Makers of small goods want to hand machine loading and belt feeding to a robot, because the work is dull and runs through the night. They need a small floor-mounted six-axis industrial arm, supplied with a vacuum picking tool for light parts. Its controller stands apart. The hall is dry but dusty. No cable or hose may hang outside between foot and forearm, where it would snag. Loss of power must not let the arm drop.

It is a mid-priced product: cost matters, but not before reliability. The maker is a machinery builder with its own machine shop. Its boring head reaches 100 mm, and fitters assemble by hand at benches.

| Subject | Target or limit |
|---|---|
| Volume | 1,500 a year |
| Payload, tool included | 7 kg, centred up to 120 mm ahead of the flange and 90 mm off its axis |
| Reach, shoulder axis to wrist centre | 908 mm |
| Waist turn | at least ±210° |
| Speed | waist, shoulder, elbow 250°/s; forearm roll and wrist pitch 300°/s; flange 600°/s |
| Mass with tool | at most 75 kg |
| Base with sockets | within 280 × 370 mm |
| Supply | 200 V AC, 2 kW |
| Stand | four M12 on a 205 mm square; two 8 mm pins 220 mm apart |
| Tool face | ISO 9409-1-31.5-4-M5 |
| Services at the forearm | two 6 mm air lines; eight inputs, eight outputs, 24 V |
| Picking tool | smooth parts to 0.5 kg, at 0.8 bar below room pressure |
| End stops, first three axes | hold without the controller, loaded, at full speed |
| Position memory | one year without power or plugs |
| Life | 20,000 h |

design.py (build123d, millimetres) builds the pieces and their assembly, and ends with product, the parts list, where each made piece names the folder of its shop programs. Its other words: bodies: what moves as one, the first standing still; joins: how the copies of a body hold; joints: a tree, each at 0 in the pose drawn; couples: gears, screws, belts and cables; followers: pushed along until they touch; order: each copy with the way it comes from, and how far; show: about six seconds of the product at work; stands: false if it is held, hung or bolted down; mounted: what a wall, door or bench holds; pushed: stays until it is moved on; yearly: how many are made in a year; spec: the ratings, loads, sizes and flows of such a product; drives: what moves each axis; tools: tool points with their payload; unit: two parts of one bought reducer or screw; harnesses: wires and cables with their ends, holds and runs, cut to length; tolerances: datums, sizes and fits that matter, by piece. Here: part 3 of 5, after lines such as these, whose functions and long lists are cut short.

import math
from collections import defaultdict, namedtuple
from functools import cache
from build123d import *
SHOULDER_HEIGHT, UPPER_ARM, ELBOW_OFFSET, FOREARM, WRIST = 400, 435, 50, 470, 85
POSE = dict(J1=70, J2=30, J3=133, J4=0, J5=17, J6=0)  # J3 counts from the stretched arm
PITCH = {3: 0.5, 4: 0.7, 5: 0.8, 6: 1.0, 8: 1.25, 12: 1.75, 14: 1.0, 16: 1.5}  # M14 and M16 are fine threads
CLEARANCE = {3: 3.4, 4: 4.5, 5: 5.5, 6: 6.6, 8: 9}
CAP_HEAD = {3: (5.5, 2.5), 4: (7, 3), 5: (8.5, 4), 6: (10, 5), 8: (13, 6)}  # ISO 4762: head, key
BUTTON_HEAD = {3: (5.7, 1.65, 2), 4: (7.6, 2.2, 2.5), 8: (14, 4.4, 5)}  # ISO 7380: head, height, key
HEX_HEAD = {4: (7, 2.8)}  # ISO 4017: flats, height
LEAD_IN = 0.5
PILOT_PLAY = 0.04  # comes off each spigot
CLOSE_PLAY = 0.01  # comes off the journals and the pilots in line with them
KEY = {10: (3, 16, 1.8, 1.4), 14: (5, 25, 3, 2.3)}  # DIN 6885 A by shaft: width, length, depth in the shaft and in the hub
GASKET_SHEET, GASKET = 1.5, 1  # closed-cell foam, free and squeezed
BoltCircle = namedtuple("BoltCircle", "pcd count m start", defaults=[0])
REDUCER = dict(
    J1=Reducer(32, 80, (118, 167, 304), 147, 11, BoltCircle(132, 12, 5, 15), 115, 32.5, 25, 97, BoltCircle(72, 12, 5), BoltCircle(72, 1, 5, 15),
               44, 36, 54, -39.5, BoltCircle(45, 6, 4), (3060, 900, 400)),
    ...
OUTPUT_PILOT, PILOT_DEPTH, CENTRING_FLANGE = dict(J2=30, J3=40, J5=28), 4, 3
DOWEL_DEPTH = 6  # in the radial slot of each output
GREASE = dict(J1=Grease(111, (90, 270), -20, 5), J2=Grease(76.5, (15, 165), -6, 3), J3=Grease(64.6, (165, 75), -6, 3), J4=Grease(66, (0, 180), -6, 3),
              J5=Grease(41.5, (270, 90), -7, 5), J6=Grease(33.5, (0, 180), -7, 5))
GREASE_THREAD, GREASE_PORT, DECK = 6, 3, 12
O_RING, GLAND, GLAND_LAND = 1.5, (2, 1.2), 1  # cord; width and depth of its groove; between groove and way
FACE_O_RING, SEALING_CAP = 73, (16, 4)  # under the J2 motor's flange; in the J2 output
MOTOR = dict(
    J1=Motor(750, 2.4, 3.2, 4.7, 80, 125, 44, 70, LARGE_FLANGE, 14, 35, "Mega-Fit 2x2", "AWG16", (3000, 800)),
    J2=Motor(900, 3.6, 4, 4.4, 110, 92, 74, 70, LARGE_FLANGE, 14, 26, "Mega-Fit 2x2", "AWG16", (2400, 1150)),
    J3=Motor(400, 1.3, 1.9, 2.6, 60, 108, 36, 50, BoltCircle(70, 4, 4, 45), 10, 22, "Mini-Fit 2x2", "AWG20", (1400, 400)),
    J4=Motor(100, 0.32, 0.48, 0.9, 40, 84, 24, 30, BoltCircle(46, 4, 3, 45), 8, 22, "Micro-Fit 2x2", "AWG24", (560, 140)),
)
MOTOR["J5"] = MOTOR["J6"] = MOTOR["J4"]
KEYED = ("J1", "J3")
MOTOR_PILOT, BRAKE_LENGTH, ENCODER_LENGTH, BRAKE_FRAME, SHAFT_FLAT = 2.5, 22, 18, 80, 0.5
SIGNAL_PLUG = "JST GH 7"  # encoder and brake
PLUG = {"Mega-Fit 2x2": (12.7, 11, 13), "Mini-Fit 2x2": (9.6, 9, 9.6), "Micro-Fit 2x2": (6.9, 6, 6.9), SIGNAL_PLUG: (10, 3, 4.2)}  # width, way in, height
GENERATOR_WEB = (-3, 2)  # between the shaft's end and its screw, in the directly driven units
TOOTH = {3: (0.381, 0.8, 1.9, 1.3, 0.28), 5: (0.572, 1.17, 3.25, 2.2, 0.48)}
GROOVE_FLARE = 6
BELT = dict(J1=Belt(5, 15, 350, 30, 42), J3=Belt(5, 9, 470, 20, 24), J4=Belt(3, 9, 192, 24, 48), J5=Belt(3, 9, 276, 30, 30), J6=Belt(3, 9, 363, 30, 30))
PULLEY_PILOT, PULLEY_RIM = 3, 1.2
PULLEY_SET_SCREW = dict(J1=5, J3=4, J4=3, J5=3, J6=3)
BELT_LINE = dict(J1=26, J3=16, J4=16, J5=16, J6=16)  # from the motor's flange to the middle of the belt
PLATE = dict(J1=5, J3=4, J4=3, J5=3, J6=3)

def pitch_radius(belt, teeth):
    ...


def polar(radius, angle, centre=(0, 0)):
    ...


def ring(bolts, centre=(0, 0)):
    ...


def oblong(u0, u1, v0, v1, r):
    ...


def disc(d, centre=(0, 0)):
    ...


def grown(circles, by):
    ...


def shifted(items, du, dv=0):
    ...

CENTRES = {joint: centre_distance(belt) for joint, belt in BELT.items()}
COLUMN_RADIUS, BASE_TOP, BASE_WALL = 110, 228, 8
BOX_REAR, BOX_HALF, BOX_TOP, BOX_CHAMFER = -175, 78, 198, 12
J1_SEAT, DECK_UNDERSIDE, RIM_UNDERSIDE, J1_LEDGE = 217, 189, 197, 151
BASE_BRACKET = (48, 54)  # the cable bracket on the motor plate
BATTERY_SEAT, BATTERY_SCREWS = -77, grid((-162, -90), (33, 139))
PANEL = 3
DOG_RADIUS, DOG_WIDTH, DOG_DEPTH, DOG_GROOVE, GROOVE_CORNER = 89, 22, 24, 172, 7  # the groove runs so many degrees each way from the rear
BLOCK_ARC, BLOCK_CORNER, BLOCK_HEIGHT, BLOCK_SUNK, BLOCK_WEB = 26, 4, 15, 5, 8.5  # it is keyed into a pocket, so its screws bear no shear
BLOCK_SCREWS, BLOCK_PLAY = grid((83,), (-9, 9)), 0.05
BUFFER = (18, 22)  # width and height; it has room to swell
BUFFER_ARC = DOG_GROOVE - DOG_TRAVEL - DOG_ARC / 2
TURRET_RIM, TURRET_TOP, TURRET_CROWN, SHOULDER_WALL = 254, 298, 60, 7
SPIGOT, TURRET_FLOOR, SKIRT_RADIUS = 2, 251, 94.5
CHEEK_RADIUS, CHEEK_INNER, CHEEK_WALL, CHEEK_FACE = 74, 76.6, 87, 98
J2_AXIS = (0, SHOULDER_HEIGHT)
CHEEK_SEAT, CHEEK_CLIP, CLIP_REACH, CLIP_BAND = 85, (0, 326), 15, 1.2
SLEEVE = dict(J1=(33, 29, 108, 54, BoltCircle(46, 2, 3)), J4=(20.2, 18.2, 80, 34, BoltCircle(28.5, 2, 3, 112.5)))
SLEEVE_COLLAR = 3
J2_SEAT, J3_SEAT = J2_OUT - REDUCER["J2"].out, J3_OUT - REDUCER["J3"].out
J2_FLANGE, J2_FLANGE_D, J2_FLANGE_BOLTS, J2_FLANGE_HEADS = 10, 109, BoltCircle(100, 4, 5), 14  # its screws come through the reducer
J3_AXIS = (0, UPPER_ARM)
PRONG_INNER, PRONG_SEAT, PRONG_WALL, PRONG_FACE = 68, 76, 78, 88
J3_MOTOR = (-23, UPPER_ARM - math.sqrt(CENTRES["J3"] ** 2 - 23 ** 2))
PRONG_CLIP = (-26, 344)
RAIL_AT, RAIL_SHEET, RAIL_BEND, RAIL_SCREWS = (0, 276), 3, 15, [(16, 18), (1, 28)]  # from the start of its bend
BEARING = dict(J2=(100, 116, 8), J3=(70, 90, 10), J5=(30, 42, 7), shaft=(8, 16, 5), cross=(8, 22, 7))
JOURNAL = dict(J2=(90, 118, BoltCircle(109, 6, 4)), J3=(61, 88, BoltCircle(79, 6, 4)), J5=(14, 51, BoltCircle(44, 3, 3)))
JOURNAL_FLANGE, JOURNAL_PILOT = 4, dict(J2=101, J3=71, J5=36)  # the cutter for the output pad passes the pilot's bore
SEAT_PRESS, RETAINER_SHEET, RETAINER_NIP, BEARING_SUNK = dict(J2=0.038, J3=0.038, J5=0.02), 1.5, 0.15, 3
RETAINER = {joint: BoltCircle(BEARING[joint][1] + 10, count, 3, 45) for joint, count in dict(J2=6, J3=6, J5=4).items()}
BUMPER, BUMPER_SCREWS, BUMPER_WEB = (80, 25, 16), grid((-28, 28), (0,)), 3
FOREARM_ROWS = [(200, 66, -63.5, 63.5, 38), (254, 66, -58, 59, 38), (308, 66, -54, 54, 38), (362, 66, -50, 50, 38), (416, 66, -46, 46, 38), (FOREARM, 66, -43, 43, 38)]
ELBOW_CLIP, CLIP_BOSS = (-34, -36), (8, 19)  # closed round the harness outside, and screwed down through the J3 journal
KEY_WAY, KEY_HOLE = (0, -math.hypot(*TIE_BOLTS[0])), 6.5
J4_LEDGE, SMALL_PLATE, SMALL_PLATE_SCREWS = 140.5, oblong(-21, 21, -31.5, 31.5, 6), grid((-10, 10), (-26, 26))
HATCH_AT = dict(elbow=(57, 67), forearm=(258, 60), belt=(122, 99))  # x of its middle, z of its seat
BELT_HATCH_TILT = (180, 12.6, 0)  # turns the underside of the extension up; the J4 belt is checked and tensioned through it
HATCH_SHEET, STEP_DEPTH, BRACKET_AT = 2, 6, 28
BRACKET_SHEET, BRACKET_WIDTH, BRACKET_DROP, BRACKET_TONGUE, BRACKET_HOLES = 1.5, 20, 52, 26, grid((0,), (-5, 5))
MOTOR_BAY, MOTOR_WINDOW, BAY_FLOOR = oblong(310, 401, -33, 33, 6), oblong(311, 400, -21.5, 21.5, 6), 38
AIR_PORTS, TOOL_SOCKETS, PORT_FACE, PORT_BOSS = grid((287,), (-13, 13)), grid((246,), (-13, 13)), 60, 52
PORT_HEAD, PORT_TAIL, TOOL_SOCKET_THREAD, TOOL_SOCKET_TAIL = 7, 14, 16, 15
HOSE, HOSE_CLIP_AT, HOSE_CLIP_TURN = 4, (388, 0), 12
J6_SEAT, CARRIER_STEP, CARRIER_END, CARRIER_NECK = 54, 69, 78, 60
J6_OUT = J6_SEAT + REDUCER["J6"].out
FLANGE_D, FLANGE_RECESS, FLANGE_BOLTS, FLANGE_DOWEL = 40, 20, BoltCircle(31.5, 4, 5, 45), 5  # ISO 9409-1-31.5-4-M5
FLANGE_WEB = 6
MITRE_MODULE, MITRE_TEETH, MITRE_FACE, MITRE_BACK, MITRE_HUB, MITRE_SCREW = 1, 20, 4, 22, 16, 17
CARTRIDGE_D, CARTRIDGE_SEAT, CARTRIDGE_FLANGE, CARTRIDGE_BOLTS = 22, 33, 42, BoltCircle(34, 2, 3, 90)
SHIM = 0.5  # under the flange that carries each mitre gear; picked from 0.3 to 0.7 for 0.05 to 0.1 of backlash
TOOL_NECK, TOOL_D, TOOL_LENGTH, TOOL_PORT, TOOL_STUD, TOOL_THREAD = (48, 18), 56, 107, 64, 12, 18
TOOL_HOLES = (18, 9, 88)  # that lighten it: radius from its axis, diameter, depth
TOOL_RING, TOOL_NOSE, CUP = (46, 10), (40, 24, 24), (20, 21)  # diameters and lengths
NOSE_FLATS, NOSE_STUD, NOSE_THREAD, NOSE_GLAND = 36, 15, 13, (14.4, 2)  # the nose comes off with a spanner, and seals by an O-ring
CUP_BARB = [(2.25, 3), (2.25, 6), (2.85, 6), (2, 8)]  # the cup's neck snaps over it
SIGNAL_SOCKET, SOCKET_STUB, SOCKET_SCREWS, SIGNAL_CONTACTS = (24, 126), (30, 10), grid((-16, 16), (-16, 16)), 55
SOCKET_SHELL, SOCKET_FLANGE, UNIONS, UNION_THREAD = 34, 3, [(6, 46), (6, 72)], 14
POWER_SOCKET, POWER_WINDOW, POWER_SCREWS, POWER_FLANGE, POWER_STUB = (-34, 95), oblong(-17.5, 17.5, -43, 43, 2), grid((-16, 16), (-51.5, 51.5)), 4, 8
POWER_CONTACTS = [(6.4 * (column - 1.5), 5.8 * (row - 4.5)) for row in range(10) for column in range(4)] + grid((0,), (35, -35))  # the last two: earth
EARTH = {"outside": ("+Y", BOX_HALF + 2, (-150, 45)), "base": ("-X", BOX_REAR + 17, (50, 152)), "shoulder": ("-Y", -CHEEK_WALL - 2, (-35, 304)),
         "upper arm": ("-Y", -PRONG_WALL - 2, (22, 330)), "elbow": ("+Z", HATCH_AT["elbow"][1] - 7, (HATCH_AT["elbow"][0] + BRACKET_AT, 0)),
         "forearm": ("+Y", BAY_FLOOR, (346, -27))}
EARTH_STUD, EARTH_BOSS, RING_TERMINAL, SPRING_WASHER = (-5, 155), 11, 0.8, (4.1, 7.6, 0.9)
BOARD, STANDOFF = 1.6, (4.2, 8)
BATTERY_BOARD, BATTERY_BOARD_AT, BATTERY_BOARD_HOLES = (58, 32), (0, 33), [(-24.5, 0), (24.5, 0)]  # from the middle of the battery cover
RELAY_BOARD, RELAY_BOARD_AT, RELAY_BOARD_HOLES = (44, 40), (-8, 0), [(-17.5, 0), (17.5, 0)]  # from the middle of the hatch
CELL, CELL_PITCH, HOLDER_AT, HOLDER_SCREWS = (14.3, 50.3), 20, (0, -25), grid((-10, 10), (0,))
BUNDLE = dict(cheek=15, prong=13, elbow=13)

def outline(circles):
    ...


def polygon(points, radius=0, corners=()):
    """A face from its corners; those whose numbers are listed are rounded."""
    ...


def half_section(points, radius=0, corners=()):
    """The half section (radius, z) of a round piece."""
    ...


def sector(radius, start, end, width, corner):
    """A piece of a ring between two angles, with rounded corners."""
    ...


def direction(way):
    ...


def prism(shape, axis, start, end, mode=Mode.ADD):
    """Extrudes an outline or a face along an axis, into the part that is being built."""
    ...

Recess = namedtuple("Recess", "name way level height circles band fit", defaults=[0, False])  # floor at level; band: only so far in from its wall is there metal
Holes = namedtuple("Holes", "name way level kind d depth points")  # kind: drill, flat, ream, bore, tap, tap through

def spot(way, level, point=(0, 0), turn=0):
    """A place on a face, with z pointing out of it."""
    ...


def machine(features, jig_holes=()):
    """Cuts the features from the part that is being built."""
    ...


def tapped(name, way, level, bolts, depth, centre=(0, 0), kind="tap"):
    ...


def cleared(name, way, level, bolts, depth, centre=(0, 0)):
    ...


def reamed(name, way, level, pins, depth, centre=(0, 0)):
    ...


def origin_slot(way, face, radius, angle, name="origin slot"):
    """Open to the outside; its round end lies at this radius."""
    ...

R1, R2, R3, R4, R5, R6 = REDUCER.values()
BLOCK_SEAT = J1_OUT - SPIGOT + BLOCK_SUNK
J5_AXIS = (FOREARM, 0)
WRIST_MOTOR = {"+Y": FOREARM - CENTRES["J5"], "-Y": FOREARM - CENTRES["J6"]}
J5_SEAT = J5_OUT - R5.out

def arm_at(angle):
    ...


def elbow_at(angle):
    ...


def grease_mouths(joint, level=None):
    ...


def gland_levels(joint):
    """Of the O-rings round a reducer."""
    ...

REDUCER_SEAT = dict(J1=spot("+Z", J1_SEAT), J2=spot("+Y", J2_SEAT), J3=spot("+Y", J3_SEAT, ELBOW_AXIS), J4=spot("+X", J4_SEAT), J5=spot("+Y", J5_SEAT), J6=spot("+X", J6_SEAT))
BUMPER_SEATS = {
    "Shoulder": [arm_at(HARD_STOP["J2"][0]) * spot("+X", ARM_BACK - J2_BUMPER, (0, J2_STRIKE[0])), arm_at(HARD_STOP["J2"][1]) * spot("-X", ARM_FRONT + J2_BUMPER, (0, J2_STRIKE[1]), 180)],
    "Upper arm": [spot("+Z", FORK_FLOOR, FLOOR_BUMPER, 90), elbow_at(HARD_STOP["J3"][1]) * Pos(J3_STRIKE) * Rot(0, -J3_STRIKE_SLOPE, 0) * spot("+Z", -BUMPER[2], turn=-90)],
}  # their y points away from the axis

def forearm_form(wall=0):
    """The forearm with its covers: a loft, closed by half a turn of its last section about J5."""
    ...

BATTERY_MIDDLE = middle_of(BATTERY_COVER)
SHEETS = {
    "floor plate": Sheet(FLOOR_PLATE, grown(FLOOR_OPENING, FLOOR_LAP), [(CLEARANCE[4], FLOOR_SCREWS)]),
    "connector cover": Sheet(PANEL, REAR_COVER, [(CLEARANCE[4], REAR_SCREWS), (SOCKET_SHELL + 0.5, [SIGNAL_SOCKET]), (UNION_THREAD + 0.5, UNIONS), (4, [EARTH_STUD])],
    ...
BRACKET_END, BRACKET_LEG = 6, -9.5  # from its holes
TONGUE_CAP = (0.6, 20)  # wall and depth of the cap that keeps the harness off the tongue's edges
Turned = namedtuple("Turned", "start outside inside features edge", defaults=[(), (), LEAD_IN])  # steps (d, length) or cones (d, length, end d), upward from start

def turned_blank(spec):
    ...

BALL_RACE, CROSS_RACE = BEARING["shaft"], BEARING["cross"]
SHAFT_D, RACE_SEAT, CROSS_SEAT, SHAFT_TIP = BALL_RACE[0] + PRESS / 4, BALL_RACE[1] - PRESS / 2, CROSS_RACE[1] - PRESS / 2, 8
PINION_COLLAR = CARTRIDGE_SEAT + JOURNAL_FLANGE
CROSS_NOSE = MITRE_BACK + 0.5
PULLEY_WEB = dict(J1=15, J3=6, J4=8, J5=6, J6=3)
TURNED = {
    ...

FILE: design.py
    "pinion housing": Turned(CROSS_NOSE, [(CARTRIDGE_D - CLOSE_PLAY, CARTRIDGE_SEAT + SHIM - CROSS_NOSE), (CARTRIDGE_FLANGE, JOURNAL_FLANGE - SHIM)],
                             [(RACE_SEAT, BALL_RACE[2] - 0.5), (JOURNAL["J5"][0], PINION_COLLAR - MITRE_BACK - 2 * BALL_RACE[2]), (RACE_SEAT, BALL_RACE[2])],
                             [cleared("screw holes", "+Z", PINION_COLLAR, CARTRIDGE_BOLTS, JOURNAL_FLANGE + 0.5)]),
    # ISO 9409-1-31.5-4-M5; its web shuts the grease in
    "tool flange": Turned(J6_OUT - SPIGOT, [(FLANGE_D, WRIST - J6_OUT + SPIGOT)], [(R6.disc, SPIGOT), (0, FLANGE_WEB), (FLANGE_RECESS, WRIST - J6_OUT - FLANGE_WEB)], [
        cleared("output screws", "+Z", J6_OUT + FLANGE_WEB, R6.out_bolts, FLANGE_WEB + 0.5), reamed("output dowel", "-Z", J6_OUT, R6.dowel, 4.5),
        origin_slot("+Z", WRIST, FLANGE_D / 2 - 0.5, 90),
        tapped("tool screws", "+Z", WRIST, FLANGE_BOLTS, 10), Holes("tool dowel", "+Z", WRIST, "ream", FLANGE_DOWEL, 8, [(FLANGE_BOLTS.pcd / 2, 0)])]),
    "tool body": Turned(-4, [(FLANGE_RECESS - PILOT_PLAY, 4), TOOL_NECK, (TOOL_D, TOOL_LENGTH - TOOL_NECK[1])], features=[
        cleared("flange screws", "-Z", 0, FLANGE_BOLTS, 10), Holes("dowel", "-Z", 0, "drill", FLANGE_DOWEL + 0.1, 9, [(FLANGE_BOLTS.pcd / 2, 0)]),
        Holes("ways for the screws", "+Z", TOOL_LENGTH, "flat", 14, TOOL_LENGTH - 8, ring(FLANGE_BOLTS)),
        Holes("lightening holes", "+Z", TOOL_LENGTH, "drill", *TOOL_HOLES[1:], [polar(TOOL_HOLES[0], angle) for angle in (180, 270, 360)]),
        Holes("seat of the O-ring", "+Z", TOOL_LENGTH, "flat", *NOSE_GLAND, [(0, 0)]),
        Holes("nose thread", "+Z", TOOL_LENGTH, "tap", TOOL_STUD, TOOL_THREAD, [(0, 0)]), Holes("air way", "+Z", TOOL_LENGTH, "drill", 5, TOOL_LENGTH - TOOL_PORT + 4, [(0, 0)]),
        Holes("port face", "+Y", TOOL_D / 2, "flat", 13, 2, [(0, TOOL_PORT)]), Holes("port", "+Y", TOOL_D / 2 - 2, "tap", 5, 6, [(0, TOOL_PORT)]),
        Holes("cross way", "+Y", TOOL_D / 2 - 2, "drill", 3.4, TOOL_D / 2 - 2, [(0, TOOL_PORT)])]),
    "tool ring": Turned(0, [TOOL_RING], [(TOOL_STUD + 0.5, TOOL_RING[1])]),
    "tool nose": Turned(-TOOL_RING[1] - NOSE_STUD, [(TOOL_STUD, TOOL_RING[1] + NOSE_STUD), (TOOL_NOSE[0], 8), (TOOL_NOSE[0], TOOL_NOSE[2] - 8, TOOL_NOSE[1])], features=[
        *(Recess("spanner flat", "+Z", 2, 12, shifted(oblong(-7, 7, -18, 18, 6), side * (NOSE_FLATS / 2 + 7))) for side in (1, -1)),
        Holes("cup thread", "+Z", TOOL_NOSE[2], "tap", 5, 7, [(0, 0)]), Holes("air way", "+Z", TOOL_NOSE[2], "drill", 4.2, TOOL_NOSE[2] + TOOL_RING[1] + NOSE_STUD + 0.5, [(0, 0)])]),
}
PULLEYS = {"waist pulley": "J1", "elbow pulley": "J3", "roll pulley": "J4", "pitch pulley": "J5", "cross shaft pulley": "J6"}


def groove_outline(belt, teeth):
    """One groove, open toward +x: a round bottom, flared flanks and rounded lips."""
    over, _, width, depth, lip = TOOTH[belt.pitch]
    rim, flare = pitch_radius(belt, teeth) - over, math.radians(GROOVE_FLARE)
    bottom, apart = rim - depth + width / 2, width / 2 + lip
    x = math.sqrt((rim - 0.9 * lip) ** 2 - apart ** 2)
    y = (apart + (x - bottom) * math.sin(flare)) / math.cos(flare)
    return [(bottom, 0, width / 2), (x, -y, -lip), (rim + width, -y, width / 2), (rim + width, y, width / 2), (x, y, -lip)]


def cut_grooves(belt, teeth):
    """Cuts a pulley's grooves from the part that is being built."""
    groove = Solid.extrude(Pos(0, 0, -50) * outline(groove_outline(belt, teeth)), (0, 0, 100))
    for start in range(3):
        add([Rot(0, 0, 360 * k / teeth) * groove for k in range(start, teeth, 3)], mode=Mode.SUBTRACT)


def turned(name):
    spec = TURNED[name]
    with BuildPart() as piece:
        revolve(turned_blank(spec), Axis.Z)
        machine(spec.features)
        if name in PULLEYS:
            belt = BELT[PULLEYS[name]]
            cut_grooves(belt, belt.driven)
    return piece.part


def make_shoulder_motor_flange():
    return turned("shoulder motor flange")


def make_shoulder_journal():
    return turned("shoulder journal")


def make_elbow_journal():
    return turned("elbow journal")


def make_wrist_journal():
    return turned("wrist journal")


def make_shoulder_centring_flange():
    return turned("shoulder centring flange")


def make_elbow_centring_flange():
    return turned("elbow centring flange")


def make_wrist_centring_bush():
    return turned("wrist centring bush")


def make_waist_cable_sleeve():
    return turned("waist cable sleeve")


def make_roll_cable_sleeve():
    return turned("roll cable sleeve")


def make_waist_pulley():
    return turned("waist pulley")


def make_elbow_pulley():
    return turned("elbow pulley")


def make_roll_pulley():
    return turned("roll pulley")


def make_pitch_pulley():
    return turned("pitch pulley")


def make_cross_shaft_pulley():
    return turned("cross shaft pulley")


def make_cross_shaft():
    return turned("cross shaft")


def make_pinion_shaft():
    return turned("pinion shaft")


def make_pinion_housing():
    return turned("pinion housing")


def make_tool_flange():
    return turned("tool flange")


def make_tool_body():
    return turned("tool body")


def make_tool_ring():
    return turned("tool ring")


def make_tool_nose():
    return turned("tool nose")


# ================================================================ bare circuit boards
def bare_board(size, holes):
    with BuildPart() as board:
        with BuildSketch():
            RectangleRounded(*size, 3)
            with Locations(*holes):
                Circle(1.6, mode=Mode.SUBTRACT)
        extrude(amount=BOARD)
    return board.part


def make_battery_board():
    return bare_board(BATTERY_BOARD, BATTERY_BOARD_HOLES)


def make_relay_board():
    return bare_board(RELAY_BOARD, RELAY_BOARD_HOLES)


# ================================================================ bought units, modelled to their outer sizes
def rod(d, start, end, points=((0, 0),), mode=Mode.ADD):
    with Locations(*((x, y, (start + end) / 2) for x, y in points)):
        Cylinder(d / 2, abs(end - start), mode=mode)


def threads(m, start, end, points=((0, 0),), male=False):
    return [{"male": male, "d": m, "pitch": PITCH.get(m, 1), "from": [x, y, start], "to": [x, y, end]} for x, y in points]


def tap(listed):
    for thread in listed:
        rod(thread["d"], thread["from"][2], thread["to"][2], [thread["from"][:2]], Mode.SUBTRACT)


def gland(inner, outer, low, high):
    """Cuts an O-ring's groove, between two radii and two levels."""
    revolve(half_section([(inner, low), (outer, low), (outer, high), (inner, high)]), Axis.Z, mode=Mode.SUBTRACT)


def d_shape(d, play=0):
    """A shaft's section with its flat toward +x."""
    return outline(disc(d - play)).split(Plane.YZ.offset(d / 2 - SHAFT_FLAT), Keep.BOTTOM)


def reducer_threads(joint):
    """Of housing, output and input."""
    u = REDUCER[joint]
    output = threads(u.out_bolts.m, u.out, u.out - 2 * u.out_bolts.m - 0.5, ring(u.out_bolts))
    end = threads(u.end_bolts.m, u.end_z, u.end_z - math.copysign(u.end_bolts.m + 2.2, u.end_z), ring(u.end_bolts)) if u.end else []
    return [], output, end


def make_reducer_housing(joint):
    """Circular spline and the outer race of the crossed roller bearing."""
    u = REDUCER[joint]
    with BuildPart() as housing:
        rod(u.body - (CLOSE_PLAY if joint == "J6" else 0.02), -u.depth, u.out - 3)
        chamfer(housing.edges().filter_by(GeomType.CIRCLE), 0.8)
        for level in gland_levels(joint):
            gland(u.body / 2 - GLAND[1], u.body, level - GLAND[0] / 2, level + GLAND[0] / 2)
        rod(u.od - PILOT_PLAY, 0, u.flange)
        rod(u.bolts.m + 0.5, 0, u.flange, ring(u.bolts), Mode.SUBTRACT)
        rod(u.disc + 0.4, 2, u.out, mode=Mode.SUBTRACT)
        rod(u.shaft + 0.4, -u.depth, 2, mode=Mode.SUBTRACT)
        if joint == "J2":
            floor, cord = SPIGOT - u.depth, (FACE_O_RING + O_RING) / 2
            rod(J2_FLANGE_D, -u.depth, floor, mode=Mode.SUBTRACT)
            gland(cord - GLAND[0] / 2, cord + GLAND[0] / 2, floor, floor + GLAND[1])
            rod(CLEARANCE[J2_FLANGE_BOLTS.m], floor, u.out, ring(J2_FLANGE_BOLTS), Mode.SUBTRACT)
            rod(CAP_HEAD[J2_FLANGE_BOLTS.m][0] + 1, J2_FLANGE_HEADS, u.out, ring(J2_FLANGE_BOLTS), Mode.SUBTRACT)
        for angle in GREASE[joint].angles:
            extrude(Rot(0, 0, angle) * spot("+X", 0, (0, GREASE[joint].level)) * outline(disc(GREASE_PORT)), u.body, mode=Mode.SUBTRACT)
    return housing.part


CAP_SEAT = R2.out - PILOT_DEPTH - 0.5 - SEALING_CAP[1]


def make_reducer_output(joint):
    """Flexspline and the inner race."""
    u = REDUCER[joint]
    with BuildPart() as output:
        rod(u.disc - 0.02, 2.3, u.out)
        chamfer(output.edges().filter_by(GeomType.CIRCLE), LEAD_IN)
        rod(u.shaft + 0.4 if u.end else u.bore + 1, 0, u.out, mode=Mode.SUBTRACT)
        if u.end_z > 0:  # room for the pulley's hub
            rod(u.end + 9, u.end_z - PULLEY_PILOT - 1, u.out, mode=Mode.SUBTRACT)
        if joint in OUTPUT_PILOT:
            rod(OUTPUT_PILOT[joint], u.out - PILOT_DEPTH - 0.5, u.out, mode=Mode.SUBTRACT)
        if joint == "J2":
            rod(SEALING_CAP[0], CAP_SEAT, u.out, mode=Mode.SUBTRACT)
        slot = [(*polar(u.dowel.pcd / 2 + out, u.dowel.start), u.dowel.m / 2 + 0.01) for out in (-0.5, 0.5)]
        prism(slot, "Z", u.out - DOWEL_DEPTH - 0.5, u.out, Mode.SUBTRACT)
        tap(reducer_threads(joint)[1])
    return output.part


def make_reducer_input(joint):
    """The wave generator: on a shaft with its own two bearings, or with a bore for the shaft that drives it."""
    u = REDUCER[joint]
    with BuildPart() as generator:
        if not u.end:
            rod(u.shaft, -u.depth, GENERATOR_WEB[1])
            prism(d_shape(u.bore), "Z", -u.depth, GENERATOR_WEB[0], Mode.SUBTRACT)
            rod(CLEARANCE[u.bolts.m], *GENERATOR_WEB, mode=Mode.SUBTRACT)
        elif u.end_z > 0:
            rod(u.end - 0.02, -u.depth, u.end_z)
        else:
            rod(u.shaft, u.end_z, u.out - 1)
            rod(u.end - 0.02, u.end_z, -u.depth - 0.4)
            rod(u.bore, u.end_z, u.out, mode=Mode.SUBTRACT)
        tap(reducer_threads(joint)[2])
    return generator.part


def motor_sockets(motor):
    """The mouths of the power and the signal socket; both look along +y."""
    apart = round(PLUG[motor.plug][0] + 5)
    return [(side * apart / 2, min(motor.side, BRAKE_FRAME) / 2, ENCODER_LENGTH + BRAKE_LENGTH / 2 - motor.length) for side in (-1, 1)]


def motor_threads(joint):
    motor = MOTOR[joint]
    return threads(motor.bolts.m, 0, -2 * motor.bolts.m - 1, ring(motor.bolts)), threads(5, motor.shaft_length, motor.shaft_length - 10) * (joint == "J2")


def make_motor(joint):
    """Stator, brake and encoder."""
    motor = MOTOR[joint]
    brake, encoder = BRAKE_LENGTH + ENCODER_LENGTH - motor.length, ENCODER_LENGTH - motor.length
    with BuildPart() as case:
        with BuildSketch():
            Circle(max(motor.bolts.pcd / 2 + motor.bolts.m, motor.side / 2))
            if motor.side < motor.bolts.pcd:
                Rectangle(motor.side, motor.side, mode=Mode.INTERSECT)
        extrude(amount=brake)
        rod(motor.pilot - (CLOSE_PLAY if joint == "J2" else 0.02), 0, MOTOR_PILOT)
        tail = min(motor.side, BRAKE_FRAME)
        rod(0.85 * tail, encoder, brake)
        rod(max(0.55 * tail, 32), -motor.length, encoder)
        chamfer(case.faces().sort_by(Axis.Z)[0].edges(), 2)
        power, signal = motor_sockets(motor)
        with Locations((0, *power[1:])):
            Box(4 * signal[0] + 1, 14, PLUG[motor.plug][2] + 5, align=(Align.CENTER, Align.MAX, Align.CENTER))
        for mouth, (width, depth, height) in ((power, PLUG[motor.plug]), (signal, PLUG[SIGNAL_PLUG])):
            with Locations(mouth):
                Box(width + 0.4, 2 * depth + 0.4, height + 0.4, mode=Mode.SUBTRACT)
        rod(motor.shaft + 0.2, encoder - 0.2, MOTOR_PILOT, mode=Mode.SUBTRACT)
        rod(motor.rotor + 0.8, brake + 3.7, -4.7, mode=Mode.SUBTRACT)
        tap(motor_threads(joint)[0])
    return case.part


def key_seat(motor):
    _, length, sunk, _ = KEY[motor.shaft]
    return spot("+X", motor.shaft / 2 - sunk, (0, motor.shaft_length - 2 - length / 2), 90)


def make_key(joint):
    width, length, *_ = KEY[MOTOR[joint].shaft]
    with BuildPart() as key:
        with BuildSketch():
            SlotOverall(length, width)
        extrude(amount=width)
    return key.part


def make_motor_rotor(joint):
    motor = MOTOR[joint]
    with BuildPart() as rotor:
        rod(motor.shaft, ENCODER_LENGTH - motor.length, J2_FLANGE - 0.5 if joint == "J2" else MOTOR_PILOT)  # round where a seal runs
        rod(motor.rotor, BRAKE_LENGTH + ENCODER_LENGTH - motor.length + 4, -5)
        prism(disc(motor.shaft - 0.01) if joint in KEYED else d_shape(motor.shaft, 0.01), "Z", MOTOR_PILOT, motor.shaft_length)
        if joint in KEYED:
            add(key_seat(motor) * make_key(joint), mode=Mode.SUBTRACT)
        tap(motor_threads(joint)[1])
    return rotor.part


def motor_pulley_sizes(joint):
    """Its hub's diameter and start, where its teeth start and end, and its set screw's size and height."""
    belt, m = BELT[joint], PULLEY_SET_SCREW[joint]
    low, high = (BELT_LINE[joint] + side * (belt.width / 2 + 0.7) for side in (-1, 1))
    hub = m + 2.8
    return MOTOR[joint].shaft + (16 if joint in KEYED else 12), low - PULLEY_RIM - hub, low, high, m, low - PULLEY_RIM - hub / 2


def cross_thread(m, z, bore_, hub):
    return [{"male": False, "d": m, "pitch": PITCH[m], "from": [hub / 2, 0, z], "to": [bore_ / 2, 0, z]}]


def make_motor_pulley(joint):
    belt, bore_ = BELT[joint], MOTOR[joint].shaft
    hub, start, low, high, m, screw = motor_pulley_sizes(joint)
    over_teeth = 2 * (pitch_radius(belt, belt.driver) - TOOTH[belt.pitch][0])
    with BuildPart() as wheel:
        rod(over_teeth, low, high)
        cut_grooves(belt, belt.driver)
        rod(over_teeth + 4, low - PULLEY_RIM, low)
        rod(over_teeth + 4, high, high + PULLEY_RIM)
        rod(hub, start, low - PULLEY_RIM)
        Hole(bore_ / 2)
        if joint in KEYED:
            width, _, _, depth = KEY[bore_]
            Box(bore_ / 2 + depth, width, 100, align=(Align.MIN, Align.CENTER, Align.CENTER), mode=Mode.SUBTRACT)
        prism(disc(m, (0, screw)), "X", 0, hub, Mode.SUBTRACT)
    return wheel.part


def make_belt(joint):
    """Round the motor's pulley at the origin and the driven one on +x."""
    belt, apart = BELT[joint], CENTRES[joint]
    over, back, width, depth, _ = TOOTH[belt.pitch]
    wheels = [(0, 0, pitch_radius(belt, belt.driver)), (apart, 0, pitch_radius(belt, belt.driven))]
    line, count = outline(wheels).outer_wire(), belt.length // belt.pitch
    first, inside = line.param_at_point((apart + wheels[1][2], 0)), []
    flank = [(0.5 * width, 0), (0.41 * width, 0.57 * depth), (0.13 * width, 0.93 * depth)]  # its round teeth are drawn with flats
    for tooth in range(count):
        for along, deep in [(-u, v) for u, v in flank] + flank[::-1]:
            share = (first + (tooth + along / belt.pitch) / count) % 1
            point, heading = line @ share, line % share
            inward = Vector(-heading.Y, heading.X)
            inside.append(point + inward * math.copysign(over + deep - 0.02, inward.dot(Vector(apart / 2, 0) - point)))
    with BuildPart() as loop:
        extrude(Face(outline(grown(wheels, back)).outer_wire(), [Wire.make_polygon(inside)]), belt.width / 2, both=True)
    return loop.part


def make_mitre_gear():
    """Straight bevel gear of 45 degrees; the apex of its cone is the origin."""
    cone, half = MITRE_MODULE * MITRE_TEETH / math.sqrt(2), math.sqrt(0.5)
    toe = 1 - MITRE_FACE / cone

    def on_back(height, share=1):
        return (cone + height) * half * share, (cone - height) * half * share
    tip, root = MITRE_MODULE, -1.25 * MITRE_MODULE
    flank = [(0.4, root), (0.56, -0.55 * tip), (0.85, 0), (1.4, 1.1 * tip)]
    gap = [(on_back(h)[0], side * w * MITRE_MODULE, on_back(h)[1]) for side, row in ((1, flank), (-1, flank[::-1])) for w, h in row]
    with BuildPart() as gear:
        front, heel, bore_ = on_back(root - 0.4, toe), on_back(root - 0.8), BALL_RACE[0] / 2
        revolve(half_section([(bore_, front[1]), front, on_back(tip, toe), on_back(tip), heel, (MITRE_HUB / 2, heel[1]), (MITRE_HUB / 2, MITRE_BACK - 1),
                              (5, MITRE_BACK - 1), (5, MITRE_BACK), (bore_, MITRE_BACK)]), Axis.Z)
        space = Solid.make_loft([Wire.make_polygon([Vector(p) * share for p in gap]) for share in (toe - 0.1, 1.1)], True)
        with PolarLocations(0, MITRE_TEETH):
            add(space, mode=Mode.SUBTRACT)
        prism(disc(3, (0, MITRE_SCREW)), "X", 0, MITRE_HUB, Mode.SUBTRACT)
    return gear.part


def make_ring(bore_, outside, width):
    with BuildPart() as plain:
        rod(outside, 0, width)
        Hole(bore_ / 2)
    return plain.part


def ball_track(name, play=0):
    """The balls are drawn as one ring, with the outer race"""
    bore_, outside, width = BEARING[name]
    return Pos(0, 0, width / 2) * Solid.make_torus((bore_ + outside) / 4, 0.14 * (outside - bore_) + play)


def make_inner_ring(name):
    bore_, outside, width = BEARING[name]
    with BuildPart() as race:
        add(make_ring(bore_, bore_ + 0.33 * (outside - bore_), width))
        add(ball_track(name, 0.03), mode=Mode.SUBTRACT)
    return race.part


def make_outer_ring(name):
    """With the balls and the seals."""
    bore_, outside, width = BEARING[name]
    with BuildPart() as race:
        rod(outside, 0, width)
        chamfer(race.edges().filter_by(GeomType.CIRCLE), 0.3)
        Hole((bore_ + 0.33 * (outside - bore_)) / 2 + 0.1)
        add(ball_track(name))
    return race.part


def make_standoff():
    return make_ring(3, *STANDOFF)


def hexagon(flats, start, end, mode=Mode.ADD):
    prism(polygon([polar(flats / math.sqrt(3), 60 * k) for k in range(6)]), "Z", start, end, mode)


def make_screw(kind, m, length):
    """ISO 4762 cap, ISO 7380 button, ISO 4017 hexagon or ISO 4026 set screw, or ISO 2338 dowel pin."""
    r, tip = m / 2, 0.12 * m
    shank = [(0, -length), (r - tip, -length), (r, tip - length), (r, 0)]
    with BuildPart() as screw:
        if kind == "Cap screw":
            head, key = CAP_HEAD[m]
            revolve(half_section([*shank, (head / 2, 0), (head / 2, 0.9 * m), (0.45 * head, m), (0, m)]), Axis.Z)
            hexagon(key, 0.45 * m, m, Mode.SUBTRACT)
        elif kind == "Button screw":
            head, height, key = BUTTON_HEAD[m]
            revolve(half_section([*shank, (head / 2, 0), (head / 2, 0.15 * height), (0.44 * head, 0.55 * height), (0.62 * key, height), (0, height)]), Axis.Z)
            hexagon(key, 0.4 * height, height, Mode.SUBTRACT)
        elif kind == "Hex screw":
            flats, height = HEX_HEAD[m]
            hexagon(flats, 0, height)
            revolve(half_section([(0, 0), (flats / 2, 0), (0.59 * flats, tip), (0.59 * flats, height - tip), (flats / 2, height), (0, height)]), Axis.Z, mode=Mode.INTERSECT)
            revolve(half_section([*shank, (0, 0)]), Axis.Z)
        elif kind == "Set screw":
            revolve(half_section([*shank, (0, 0)]), Axis.Z)
            hexagon(r, -r, 0, Mode.SUBTRACT)
        else:
            rod(m, 0, length)
            chamfer(screw.edges().filter_by(GeomType.CIRCLE), 0.1 * m)
    return screw.part


def make_earth_stud():
    with BuildPart() as stud:
        rod(4, 0, 12)
        chamfer(stud.edges().sort_by(Axis.Z)[-1], 0.48)
    return stud.part


def make_earth_nut():
    with BuildPart() as nut:  # ISO 4032 M4
        hexagon(7, 0, 3.2)
        revolve(half_section([(2, 0), (3.5, 0), (4.1, 0.48), (4.1, 2.72), (3.5, 3.2), (2, 3.2)]), Axis.Z, mode=Mode.INTERSECT)
    return nut.part


def make_spring_washer():
    with BuildPart() as washer:  # DIN 127 B, pressed flat
        add(make_ring(*SPRING_WASHER))
        Box(SPRING_WASHER[1], 0.3, 5, align=(Align.MIN, Align.CENTER, Align.CENTER), mode=Mode.SUBTRACT)
    return washer.part


def make_o_ring(bore_):
    with BuildPart() as seal:
        Torus((bore_ + O_RING) / 2, O_RING / 2)
    return seal.part


def make_sealing_cap():
    d, height = SEALING_CAP
    with BuildPart() as cap:
        rod(d, 0, height)
        rod(d - 3, 0, height - 1.5, mode=Mode.SUBTRACT)
    return cap.part


def make_hole_plug():
    with BuildPart() as plug:
        rod(KEY_HOLE + 0.15, -6, 0)
        rod(KEY_HOLE + 2, 0, 1)
        rod(KEY_HOLE - 2, -6, 0, mode=Mode.SUBTRACT)
    return plug.part


def make_bumper(height=BUMPER[2]):
    """Its screws bear on a steel strip that is moulded into its foot."""
    length, width, _ = BUMPER
    with BuildPart() as bumper:
        prism(oblong(-length / 2, length / 2, -width / 2, width / 2, 4), "Z", 0, height)
        fillet(bumper.faces().sort_by(Axis.Z)[-1].edges(), 2)
        rod(CLEARANCE[4], 0, height, BUMPER_SCREWS, Mode.SUBTRACT)
        rod(BUTTON_HEAD[4][0] + 1, BUMPER_WEB, height, BUMPER_SCREWS, Mode.SUBTRACT)
    return bumper.part


def make_stop_buffer():
    with BuildPart() as buffer:  # sold straight, drawn as it is bent into its groove
        prism(sector(DOG_RADIUS, -BUFFER_ARC / 2, BUFFER_ARC / 2, BUFFER[0], GROOVE_CORNER - (DOG_WIDTH - BUFFER[0]) / 2), "Z", 0, BUFFER[1])
    return buffer.part


def make_tongue_cap():
    wall, depth = TONGUE_CAP
    tip, half = BRACKET_LEG - BRACKET_TONGUE, BRACKET_WIDTH / 2
    with BuildPart() as cap:
        prism(oblong(-half - wall, half + wall, -BRACKET_DROP - wall, BRACKET_SHEET - BRACKET_DROP + wall, wall), "X", tip - wall, tip + depth)
        with Locations((tip, 0, -BRACKET_DROP)):
            Box(depth, BRACKET_WIDTH, BRACKET_SHEET, align=(Align.MIN, Align.CENTER, Align.MIN), mode=Mode.SUBTRACT)
    return cap.part


def make_p_clip(d):
    """The bundle runs along y above the origin, the screw lies on +x."""
    t, middle = CLIP_BAND, d / 2 + CLIP_BAND
    with BuildPart() as clip:
        with BuildSketch(Plane.XZ):
            Rectangle(CLIP_REACH + 5, 2 * t, align=Align.MIN)
            with Locations((0, middle)):
                Circle(middle)
                Circle(d / 2, mode=Mode.SUBTRACT)
        extrude(amount=5, both=True)
        rod(CLEARANCE[4], 0, 2 * t, [(CLIP_REACH, 0)], Mode.SUBTRACT)
    return clip.part


HOSE_CLIP_SPOT = spot("+Y", FOREARM_ROWS[-1][1], HOSE_CLIP_AT, HOSE_CLIP_TURN)


def make_hose_clip():
    """The hose runs along x; the adhesive pad follows the cover."""
    with BuildPart() as clip:
        prism(oblong(-6, 6, -6, 6, 1), "Z", -2, 1.2)
        prism(disc(HOSE + 2.4, (0, HOSE)), "X", -3, 3)
        prism(disc(HOSE, (0, HOSE)), "X", -3, 3, Mode.SUBTRACT)
        add(HOSE_CLIP_SPOT.inverse() * forearm_form(), mode=Mode.SUBTRACT)
    return clip.part


def signal_contacts():
    """On a close-packed grid, from the middle outward."""
    points = [(3 * (i + j / 2), 3 * j * math.sqrt(0.75)) for i in range(-6, 7) for j in range(-6, 7)]
    return sorted(points, key=lambda p: round(math.hypot(*p), 3))[:SIGNAL_CONTACTS]

def make_power_socket():
    """Bulkhead housing with its insert; the cable's hood latches on the four pegs."""
    with BuildPart() as socket:
        prism(oblong(-21.5, 21.5, -56.5, 56.5, 4), "Z", 0, POWER_FLANGE)
        prism(oblong(-21.5, 21.5, -46.5, 46.5, 5), "Z", POWER_FLANGE, 29)
        for y in (-30, 30):
            prism(disc(6, (y, 18)), "X", -26, 26)
        prism(POWER_WINDOW, "Z", 12, 29, Mode.SUBTRACT)
        prism(grown(POWER_WINDOW, -0.5), "Z", -POWER_STUB, 0)
        rod(2.5, 12, 24, POWER_CONTACTS[:-2])
        rod(4, 12, 28, POWER_CONTACTS[-2:])  # earth makes first and breaks last
        rod(CLEARANCE[4], 0, POWER_FLANGE, POWER_SCREWS, Mode.SUBTRACT)
    return socket.part


def make_tool_socket():
    with BuildPart() as socket:  # M12 A, IEC 61076-2-101
        rod(TOOL_SOCKET_THREAD, -TOOL_SOCKET_TAIL, 0)
        hexagon(18, 0, 4)
        rod(12, -5, 4, mode=Mode.SUBTRACT)
        rod(8.4, -5, 3.5)
        rod(0.8, -3, 3.5, ring(BoltCircle(6.3, 9, 0)) + ring(BoltCircle(2.4, 3, 0)), Mode.SUBTRACT)
    return socket.part


def make_signal_socket():
    with BuildPart() as socket:
        prism(oblong(-20, 20, -20, 20, 4), "Z", 0, SOCKET_FLANGE)
        rod(SOCKET_STUB[0], -SOCKET_STUB[1], 0)
        rod(SOCKET_SHELL, SOCKET_FLANGE, 19)
        rod(29, 9, 19, mode=Mode.SUBTRACT)
        prism(oblong(-1.5, 1.5, 13, 16, 0.5), "Z", 9, 18)  # key
        rod(1.2, 9, 15, signal_contacts())
        rod(CLEARANCE[3], 0, SOCKET_FLANGE, SOCKET_SCREWS, Mode.SUBTRACT)
    return socket.part


def make_union():
    with BuildPart() as union:
        hexagon(17, 0, 5)
        rod(UNION_THREAD, -14, 0)
        rod(12, 5, 14)
        Hole(3.1)
    return union.part


def make_union_nut():
    with BuildPart() as nut:
        hexagon(17, 0, 4)
        Hole(UNION_THREAD / 2)
    return nut.part


ELBOW_MOUTH = (18.5, 0, 12)


def make_air_port():
    """The hose is pushed into its tail; its head has an M5 thread."""
    with BuildPart() as port:
        hexagon(17, 0, PORT_HEAD)
        rod(UNION_THREAD, -PORT_TAIL, 0)
        rod(6.2, -PORT_TAIL, 0, mode=Mode.SUBTRACT)
        rod(5, 1.5, PORT_HEAD, mode=Mode.SUBTRACT)
        Hole(2)
    return port.part


def make_push_in_elbow():
    reach, _, height = ELBOW_MOUTH
    with BuildPart() as elbow:
        rod(5, -4, 0)
        hexagon(8, 0, 4)
        rod(10.5, 4, height + 5.5)
        prism(disc(10, (0, height)), "X", 0, reach - 2.2)
        prism(disc(8, (0, height)), "X", 0, reach)
        rod(2.5, -4, height, mode=Mode.SUBTRACT)
        prism(disc(4.2, (0, height)), "X", -2, reach, Mode.SUBTRACT)
    return elbow.part


def make_port_plug():
    with BuildPart() as plug:
        rod(5, -4, 0)
        hexagon(8, 0, 3)
    return plug.part


def make_cup_fitting():
    with BuildPart() as fitting:
        rod(5, -4.5, 0)
        hexagon(8, 0, 3)
        revolve(half_section([(0, 3), *CUP_BARB, (0, CUP_BARB[-1][1])]), Axis.Z)
        Hole(1.1)
    return fitting.part


def make_suction_cup():
    lip, tip = CUP[0] / 2, CUP[1]
    with BuildPart() as cup:
        revolve(half_section([(4, 3), (4, 7.5), (lip - 0.8, 11), (5.5, 15), (lip, tip), (lip - 0.8, tip), (4.3, 15), (lip - 2.4, 11), (2.85, 8.3), *CUP_BARB[2::-1]]), Axis.Z)
    return cup.part


def make_grease_nipple():
    with BuildPart() as nipple:  # DIN 3405 A, with a taper thread
        rod(GREASE_THREAD, -5.5, 0)
        hexagon(7, 0, 3)
        revolve(half_section([(0, 1.5), (1, 1.5), (2.8, 3), (0, 3)]), Axis.Z, mode=Mode.SUBTRACT)
    return nipple.part


def make_cell():
    with BuildPart() as cell:
        rod(CELL[0], 0, CELL[1] - 1.2)
        rod(5.1, 0, CELL[1])
    return cell.part


def make_cell_holder():
    """Three snap cradles on a plate; the cells lie along y."""
    middle = 2 + CELL[0] / 2
    with BuildPart() as holder:
        prism(oblong(-29, 29, -20, 20, 2), "Z", 0, 2)
        for x in (-CELL_PITCH, 0, CELL_PITCH):
            for start in (-18, 8):
                prism(oblong(x - 8.6, x + 8.6, 1, middle + 3, 0.5), "Y", start, start + 10)
            prism(disc(CELL[0], (x, middle + 0.01)), "Y", -25, 25, Mode.SUBTRACT)
        rod(CLEARANCE[3], 0, 2, HOLDER_SCREWS, Mode.SUBTRACT)
    return holder.part


# ================================================================ where each copy lies, and the order of assembly
IN_BASE, IN_SHOULDER = Rot(0, 0, -POSE["J1"]), Location()
IN_ARM = arm_at(POSE["J2"])
IN_ELBOW = IN_ARM * elbow_at(POSE["J3"])
IN_FOREARM = IN_ELBOW * Rot(POSE["J4"], 0, 0)
IN_WRIST = IN_FOREARM * Pos(FOREARM, 0, 0) * Rot(0, POSE["J5"], 0)
ALONG_J6 = IN_WRIST * spot("+X", 0)
IN_TOOL = ALONG_J6 * spot("+Z", WRIST, turn=POSE["J6"])
J3_BELT_SLANT = math.degrees(math.atan2(UPPER_ARM - J3_MOTOR[1], -J3_MOTOR[0]))
HOUSED_IN = dict(J1=IN_BASE, J2=IN_ARM, J3=IN_ELBOW, J4=IN_ELBOW, J5=IN_WRIST, J6=IN_WRIST)
REDUCER_AT = {joint: frame * REDUCER_SEAT[joint] for joint, frame in HOUSED_IN.items()}
MOTOR_AT = dict(J1=IN_BASE * spot("+Z", J1_LEDGE - PLATE["J1"], (-CENTRES["J1"], 0)), J2=IN_ARM * spot("+Y", J2_SEAT - R2.depth - J2_FLANGE, turn=180),
                J3=IN_ARM * spot("+Y", PRONG_SEAT, J3_MOTOR), J4=IN_ELBOW * spot("+X", J4_LEDGE - PLATE["J4"], (0, -CENTRES["J4"]), 90),
                J5=IN_FOREARM * spot("+Y", BAY_FLOOR, (WRIST_MOTOR["+Y"], 0)), J6=IN_FOREARM * spot("-Y", -BAY_FLOOR, (WRIST_MOTOR["-Y"], 0), 90))
BELT_AT = {joint: MOTOR_AT[joint] * Rot(0, 0, dict(J3=-J3_BELT_SLANT, J6=-90).get(joint, 0)) for joint in BELT}
CROSS_SHAFT_AT, PINION_AT = IN_FOREARM * spot("-Y", 0, J5_AXIS), ALONG_J6 * Rot(0, 0, 180 / MITRE_TEETH - POSE["J5"])
PANEL_FACE = BOX_REAR - GASKET - PANEL
BATTERY_COVER_AT = IN_BASE * spot("-Y", BATTERY_SEAT - GASKET, BATTERY_MIDDLE)
CELLS_AT = [BATTERY_COVER_AT * spot("-Z", 0, HOLDER_AT) * spot("-Y", CELL[1] / 2, (k * CELL_PITCH, 2 + CELL[0] / 2)) for k in (-1, 0, 1)]
# The signal socket and the power socket's insert come off the panel with the harness.
SIGNAL_SOCKET_AT, POWER_SOCKET_AT = IN_BASE * spot("-X", PANEL_FACE + PANEL + SOCKET_FLANGE, SIGNAL_SOCKET), IN_BASE * spot("-X", PANEL_FACE, POWER_SOCKET)
UNIONS_AT = [IN_BASE * spot("-X", PANEL_FACE, point) for point in UNIONS]
EARTH_STUD_AT = IN_BASE * spot("+X", PANEL_FACE, EARTH_STUD)
EARTH_AT = {name: frame * spot(*EARTH[name]) for name, frame in zip(EARTH, (IN_BASE, IN_BASE, IN_SHOULDER, IN_ARM, IN_ELBOW, IN_FOREARM))}
HATCHES_AT = {link: frame * Pos(HATCH_AT[link][0], 0, HATCH_AT[link][1] + GASKET)
              for link, frame in (("elbow", IN_ELBOW), ("forearm", IN_FOREARM), ("belt", IN_ELBOW * Rot(*BELT_HATCH_TILT).inverse()))}
BRACKETS_AT = dict(base=MOTOR_AT["J1"] * spot("+Z", PLATE["J1"], BASE_BRACKET, 180), forearm=HATCHES_AT["forearm"] * Pos(BRACKET_AT, 0, -STEP_DEPTH - GASKET))
CLIPS_AT = dict(cheek=spot("-Y", -CHEEK_WALL, CHEEK_CLIP), prong=IN_ARM * spot("-Y", -PRONG_WALL, PRONG_CLIP, 180), elbow=IN_ELBOW * spot("-Y", CLIP_BOSS[0], ELBOW_CLIP))
CABLE_RAIL_AT = IN_ARM * spot("-Y", -PRONG_WALL, RAIL_AT)
AIR_PORTS_AT, TOOL_SOCKETS_AT = ([IN_FOREARM * spot("+Y", PORT_FACE, point) for point in points] for points in (AIR_PORTS, TOOL_SOCKETS))
HOSE_ELBOWS_AT = [AIR_PORTS_AT[1] * Pos(0, 0, PORT_HEAD), IN_TOOL * spot("+Y", TOOL_D / 2 - 2, (0, TOOL_PORT), 90)]

AXIS_NAME = dict(J1="Waist", J2="Shoulder", J3="Elbow", J4="Roll", J5="Pitch", J6="Flange")
MOTOR_NAME = {joint: f"{name} motor" for joint, name in {**AXIS_NAME, "J4": "Wrist", "J5": "Wrist", "J6": "Wrist"}.items()}
MOTOR_PULLEY_NAME = {joint: f"{name} motor pulley" for joint, name in {**AXIS_NAME, "J5": "Wrist", "J6": "Wrist"}.items() if joint in BELT}
PLACES, BODIES, JOINS, ROLE = defaultdict(list), defaultdict(list), [], {}  # ROLE: the copies that joints, drives and wires refer to
O_RINGS = set()  # their bores


def point_in(frame, *point):
    return [round(c, 4) for c in (frame * Pos(*point)).position]


def way_in(frame, way="+Z"):
    return [round(c, 7) for c in (frame * Pos(direction(way))).position - frame.position]


def copy(piece, body, place, role=None, join=None):
    PLACES[piece].append(place)
    name = ROLE[role] = f"{piece}-{len(PLACES[piece])}"
    BODIES[body].append(name)
    JOINS.extend([[name, *join]] if join else [])
    return name


def put(names, frame, way="+Z", travel=250):
    return {"put": names, "from": way_in(frame, way), "travel": travel}


def led(names, frame, *moves):
    """A step with several straight moves (way, length), from its place outward."""
    return {"put": names, "path": [[length * c for c in way_in(frame, way)] for way, length in moves]}


def first(*words, **more):
    return {"put": [copy(*words, **more)]}


def fit(piece, body, *places, way="+Z", travel=250, **more):
    return put([copy(piece, body, place, **more) for place in places], places[0], way, travel)


def bench(name, steps, frame, way="+Z", travel=300):
    """A group that is built aside, and the step that puts it in."""
    return [{"group": name, "steps": steps}, put([f"@{name}"], frame, way, travel)]


def screws(size, body, frame, way, level, points, kind="Cap screw", locked=False, **more):
    return fit(f"{kind} {size}" + ", thread lock" * locked, body, *(frame * spot(way, level, point) for point in points), **more)


def buttons(*words):
    return screws(*words, kind="Button screw")


def dowels(size, body, frame, way, level, points, casting):
    # An m6 pin is tapped into an H7 hole, and drawn size on size
    return screws(size, body, frame, way, level, points, "Dowel", join=(f"{casting}-1", "press"))


def bearing(name, housing, housing_body, shaft, shaft_body, place, way="+Z"):
    """Its inner ring is pressed onto the shaft, if one is named."""
    seats = ("outer", housing, housing_body), ("inner", shaft, shaft_body)
    return put([copy(f"{name} {race} ring", body, place, join=seat and (f"{seat}-1", "press")) for race, seat, body in seats], place, way)


def output_dowel(joint, length, body, output_at, casting, way="+Z"):
    """It is tight in the link, and lies in the slot of the reducer's output."""
    unit = REDUCER[joint]
    place = output_at * Pos(*ring(unit.dowel)[0], unit.out - DOWEL_DEPTH)
    return fit(f"Dowel {unit.dowel.m}x{length}", body, place, way=way, join=(f"{casting}-1", "press"))


def grease_points(joint, body, level=None):
    return [fit(piece, body, HOUSED_IN[joint] * mouth) for piece, mouth in zip(("Grease nipple", "Drain plug"), grease_mouths(joint, level))]


def bumpers(casting, body, frame, piece="Bumper"):
    return [step for seat in BUMPER_SEATS[casting] for step in (fit(piece, body, frame * seat), buttons("M4x10", body, frame * seat, "+Z", BUMPER_WEB, BUMPER_SCREWS))]


def earth_screw(name, body=None, terminal=RING_TERMINAL):
    at = EARTH_AT[name] * Pos(0, 0, terminal)
    return [fit("Spring washer", body or name, at), fit("Cap screw M4x8", body or name, at * Pos(0, 0, SPRING_WASHER[2]), role=(name, "earth"))]


def o_ring(bore_, body, *places, way="-Z"):
    O_RINGS.add(bore_)
    return fit(f"O-ring {bore_}", body, *places, way=way)


def reducer(joint, housing_body, output_body, input_at=None, carried=()):
    """The unit takes its O-rings, and what else it carries, on the bench."""
    at, name = REDUCER_AT[joint], f"{AXIS_NAME[joint]} reducer"
    unit = [copy(f"{name} housing", housing_body, at), copy(f"{name} output", output_body, OUTPUT_AT[joint]), copy(f"{name} input", f"{joint} input", input_at or at)]
    rings = [o_ring(round(REDUCER[joint].body - 2 * O_RING), housing_body, at * Pos(0, 0, level)) for level in gland_levels(joint)]
    return bench(name.lower(), [{"put": unit}, *rings, *carried], at)


def reducer_screws(joint, length, body):
    unit = REDUCER[joint]
    return screws(f"M{unit.bolts.m}x{length}", body, REDUCER_AT[joint], "+Z", unit.flange, ring(unit.bolts))


def driven_pulley(joint, length, at, body=None):
    bolts, body = REDUCER[joint].end_bolts or R5.end_bolts, body or f"{joint} input"
    piece = next(name for name in PULLEYS if PULLEYS[name] == joint).capitalize()
    return [fit(piece, body, at, role=(joint, "driven")), screws(f"M{bolts.m}x{length}", body, at, "+Z", PULLEY_WEB[joint], ring(bolts), locked=True)]


def motor(joint, body, rotor_body, rotor_at):
    name = MOTOR_NAME[joint]
    return {"put": [copy(name, body, MOTOR_AT[joint], (joint, "motor")), copy(f"{name} rotor", rotor_body, rotor_at, (joint, "rotor"))]}


def motor_unit(joint, plate, motor_screw, plate_screw, plate_turn=0, carried=(), kind="Cap screw"):
    """The motor with its plate and pulley. Those of the hollow reducers hang under their seats."""
    at, belt, body, spin, hangs = MOTOR_AT[joint], BELT[joint], MOTOR_BODY[joint], f"{joint} motor", joint in SLEEVE
    plate_at, rotor_at = at * Rot(0, 0, plate_turn), BELT_AT[joint] * Rot(0, 0, belt.length // belt.pitch % 2 * 180 / belt.driver)
    (*_, m, height), shaft = motor_pulley_sizes(joint), MOTOR[joint].shaft
    under_screw = shaft / 2 + (KEY[shaft][0] - KEY[shaft][2] if joint in KEYED else -SHAFT_FLAT)
    return [
        *bench(f"{joint} motor unit", [
            motor(joint, body, spin, rotor_at),
            fit(plate.capitalize(), body, plate_at),
            screws(motor_screw, body, at, "+Z", PLATE[joint], ring(MOTOR[joint].bolts)),
            *([fit(f"{AXIS_NAME[joint]} motor key", spin, rotor_at * key_seat(MOTOR[joint]), travel=8)] if joint in KEYED else []),
            fit(MOTOR_PULLEY_NAME[joint], spin, rotor_at, role=(joint, "driver")),
            screws(f"M{m}x6", spin, rotor_at, "+X", under_screw + 6, [(0, height)], "Set screw", locked=True),
            *carried], at, "-Z" if hangs else "+Z"),
        screws(plate_screw, body, plate_at, *(("-Z", 0) if hangs else ("+Z", PLATE[joint])), SHEETS[plate].slots[0][1], kind),
    ]


def belt_on(joint):
    return {**first(f"{AXIS_NAME[joint]} belt", MOTOR_BODY[joint], BELT_AT[joint] * Pos(0, 0, BELT_LINE[joint])), "in_place": "wound"}


def far_side(joint, name, casting, body, frame, face, axis=(0, 0)):
    """The bearing in the right side of a hub, and its retainer."""
    outer_face = frame * spot("-Y", BEARING_SUNK - face, axis)
    return [bearing(f"{name} bearing", casting, body, None, CARRIED_BY[joint], outer_face * Pos(0, 0, -BEARING[joint][2])),
            fit(f"{name} bearing retainer", body, outer_face),
            screws("M3x8", body, outer_face, "+Z", RETAINER_SHEET, ring(RETAINER[joint]), "Button screw", locked=True)]


def close_fork(joint, casting, frame, axis, seat, screw):
    """The journal and the centring flange go in from the two sides and line the link up; then its output is dowelled and bolted."""
    unit, body = REDUCER[joint], CARRIED_BY[joint]
    return [fit(f"{AXIS_NAME[joint]} centring flange", body, dowelled(joint, frame, seat, axis)),
            fit(f"{AXIS_NAME[joint]} journal", body, frame * spot("-Y", -seat, axis)),
            output_dowel(joint, 24, body, OUTPUT_AT[joint], casting),
            screws(screw, body, frame, "+Y", seat + CENTRING_FLANGE, ring(unit.out_bolts, axis)),
            screws("M4x10", body, frame, "-Y", -seat - JOURNAL_FLANGE, ring(JOURNAL[joint][2], axis))]


def dowelled(joint, frame, seat, axis):
    """Where an output lies when its dowel holes meet those of the fork."""
    return frame * spot("+Y", seat, axis, -360 / REDUCER[joint].out_bolts.count)


def geared_shaft(housing, housing_body, housing_at, shaft, body, at, race, far_bearing, seals=()):
    """The far bearing is pressed onto the bare shaft by its inner ring, and then into the housing by its outer ring.
    The gear's bearing follows under a flat punch on both rings, with shaft and housing on a stepped anvil: no force goes through the balls."""
    return [first(housing, housing_body, housing_at),
            *seals,
            *bench(f"{shaft.lower()} with bearing", [first(shaft, body, at), bearing(race, housing, housing_body, shaft, body, at * Pos(0, 0, far_bearing), "-Z")], at),
            bearing(race, housing, housing_body, shaft, body, at * Pos(0, 0, MITRE_BACK), "-Z"),
            fit("Mitre gear", body, at, way="-Z"),
            screws("M3x4", body, at, "+X", BALL_RACE[0] / 2 - SHAFT_FLAT + 4, [(0, MITRE_SCREW)], "Set screw", locked=True)]


def cable_sleeve(joint, body, at):
    return [fit(f"{AXIS_NAME[joint]} cable sleeve", body, at, travel=400), screws("M3x8", body, at, "+Z", SLEEVE_COLLAR, ring(SLEEVE[joint][4]), travel=400)]


def cable_bracket(body):
    at = BRACKETS_AT[body]
    capped = [first("Cable bracket", body, at, role=(body, "bracket")), fit("Tongue cap", body, at, way="-X", join=(ROLE[body, "bracket"], "press"))]
    return [*bench(f"{body} bracket", capped, at, travel=250), screws("M3x6", body, at, "+Z", BRACKET_SHEET, BRACKET_HOLES)]


def p_clip(name, body, *moves):
    at = CLIPS_AT[name]
    return [led([copy(f"P-clip {BUNDLE[name]}", body, at, (name, "clip"))], at, *moves, ("+Z", 250)), screws("M4x8", body, at, "+Z", 2 * CLIP_BAND, [(CLIP_REACH, 0)])]


def board_under(cover, body, at, thickness, board, middle, holes):
    points, level = shifted(holes, *middle), thickness - STANDOFF[1]
    return [first(cover, body, at),
            fit("Standoff", body, *(at * spot("-Z", thickness, point) for point in points), way="-Z", join=(f"{cover}-1", "press")),
            fit(board, body, at * spot("-Z", level, middle)),
            buttons("M3x5", body, at, "-Z", level - BOARD, points)]


def elbow_hatch(name, seal, points):
    return [fit(seal, "elbow", HATCHES_AT[name] * Pos(0, 0, -GASKET)),
            fit(f"{name.capitalize()} hatch", "elbow", HATCHES_AT[name]), buttons("M3x8", "elbow", HATCHES_AT[name], "+Z", HATCH_SHEET, points)]


def side_cover(hand, name, body, frame, way, side, face, points):
    return [fit(f"{name.capitalize()} gasket", body, frame * spot("-Y", side * face + GASKET_SHEET * (side > 0)), way="-Z" if side > 0 else "+Z"),
            fit(f"{hand} {name} cover", body, frame * Pos(0, side * GASKET), way=way),
            screws("M4x10", body, frame, way, side * (face + GASKET + 3), points)]


LINKS = ["base", "shoulder", "upper arm", "elbow", "forearm", "wrist", "flange"]
CARRIED_BY = dict(zip(POSE, LINKS))
MOTOR_BODY = {**CARRIED_BY, "J2": "upper arm", "J6": "forearm"}
OUTPUT_AT = dict(J1=REDUCER_SEAT["J1"], J2=dowelled("J2", IN_SHOULDER, J2_SEAT, J2_AXIS), J3=dowelled("J3", IN_ARM, J3_SEAT, J3_AXIS),
                 J4=IN_FOREARM * REDUCER_SEAT["J4"], J5=dowelled("J5", IN_FOREARM, J5_SEAT, J5_AXIS), J6=IN_TOOL * Pos(0, 0, J6_SEAT - WRIST))
# Service: cells, boards, the J3, J5 and J6 belts and the tension of all belts lie under covers. For the J4 motor and belt, extension, forearm and wrist
# come off in one piece by the four tie bolts. The harness passes through the J1 and J4 belts, so one of its ends is unplugged to change them.
# The J2 motor comes out only with the upper arm taken off.
ORDER = [
    # J1
    first("Base", "base", IN_BASE),
    *reducer("J1", "base", "shoulder", carried=driven_pulley("J1", 20, REDUCER_AT["J1"] * spot("-Z", R1.end_z))),
    reducer_screws("J1", 20, "base"),
    *motor_unit("J1", "waist motor plate", "M5x12", "M5x16", carried=cable_bracket("base")),
    belt_on("J1"),
    *grease_points("J1", "base"),
    *earth_screw("outside", "base", 0),
    fit("Stop buffer", "base", *(IN_BASE * spot("+Z", BASE_TOP - DOG_DEPTH, turn=180 + side * (DOG_GROOVE - BUFFER_ARC / 2)) for side in (-1, 1)), join=("Base-1", "glue")),
    fit("Stop dog", "stop dog", IN_BASE * spot("+Z", BASE_TOP - DOG_DEPTH, turn=180)),
    *bench("shoulder", [first("Shoulder", "shoulder", IN_SHOULDER),
                        fit("Stop block", "shoulder", spot("-Z", BLOCK_SEAT)),
                        screws("M6x20", "shoulder", IN_SHOULDER, "-Z", BLOCK_SEAT - BLOCK_WEB, BLOCK_SCREWS, locked=True)], IN_SHOULDER),
    output_dowel("J1", 16, "shoulder", OUTPUT_AT["J1"], "Shoulder"),
    screws("M5x16", "shoulder", IN_SHOULDER, "+Z", TURRET_FLOOR, ring(R1.out_bolts)),
    *cable_sleeve("J1", "shoulder", spot("+Z", TURRET_FLOOR)),
    # A draw cord is laid through the turret before it is shut, to pull the harness in.
    fit("Turret gasket", "shoulder", spot("+Z", TURRET_TOP)),
    fit("Turret lid", "shoulder", spot("+Z", TURRET_TOP + GASKET)),
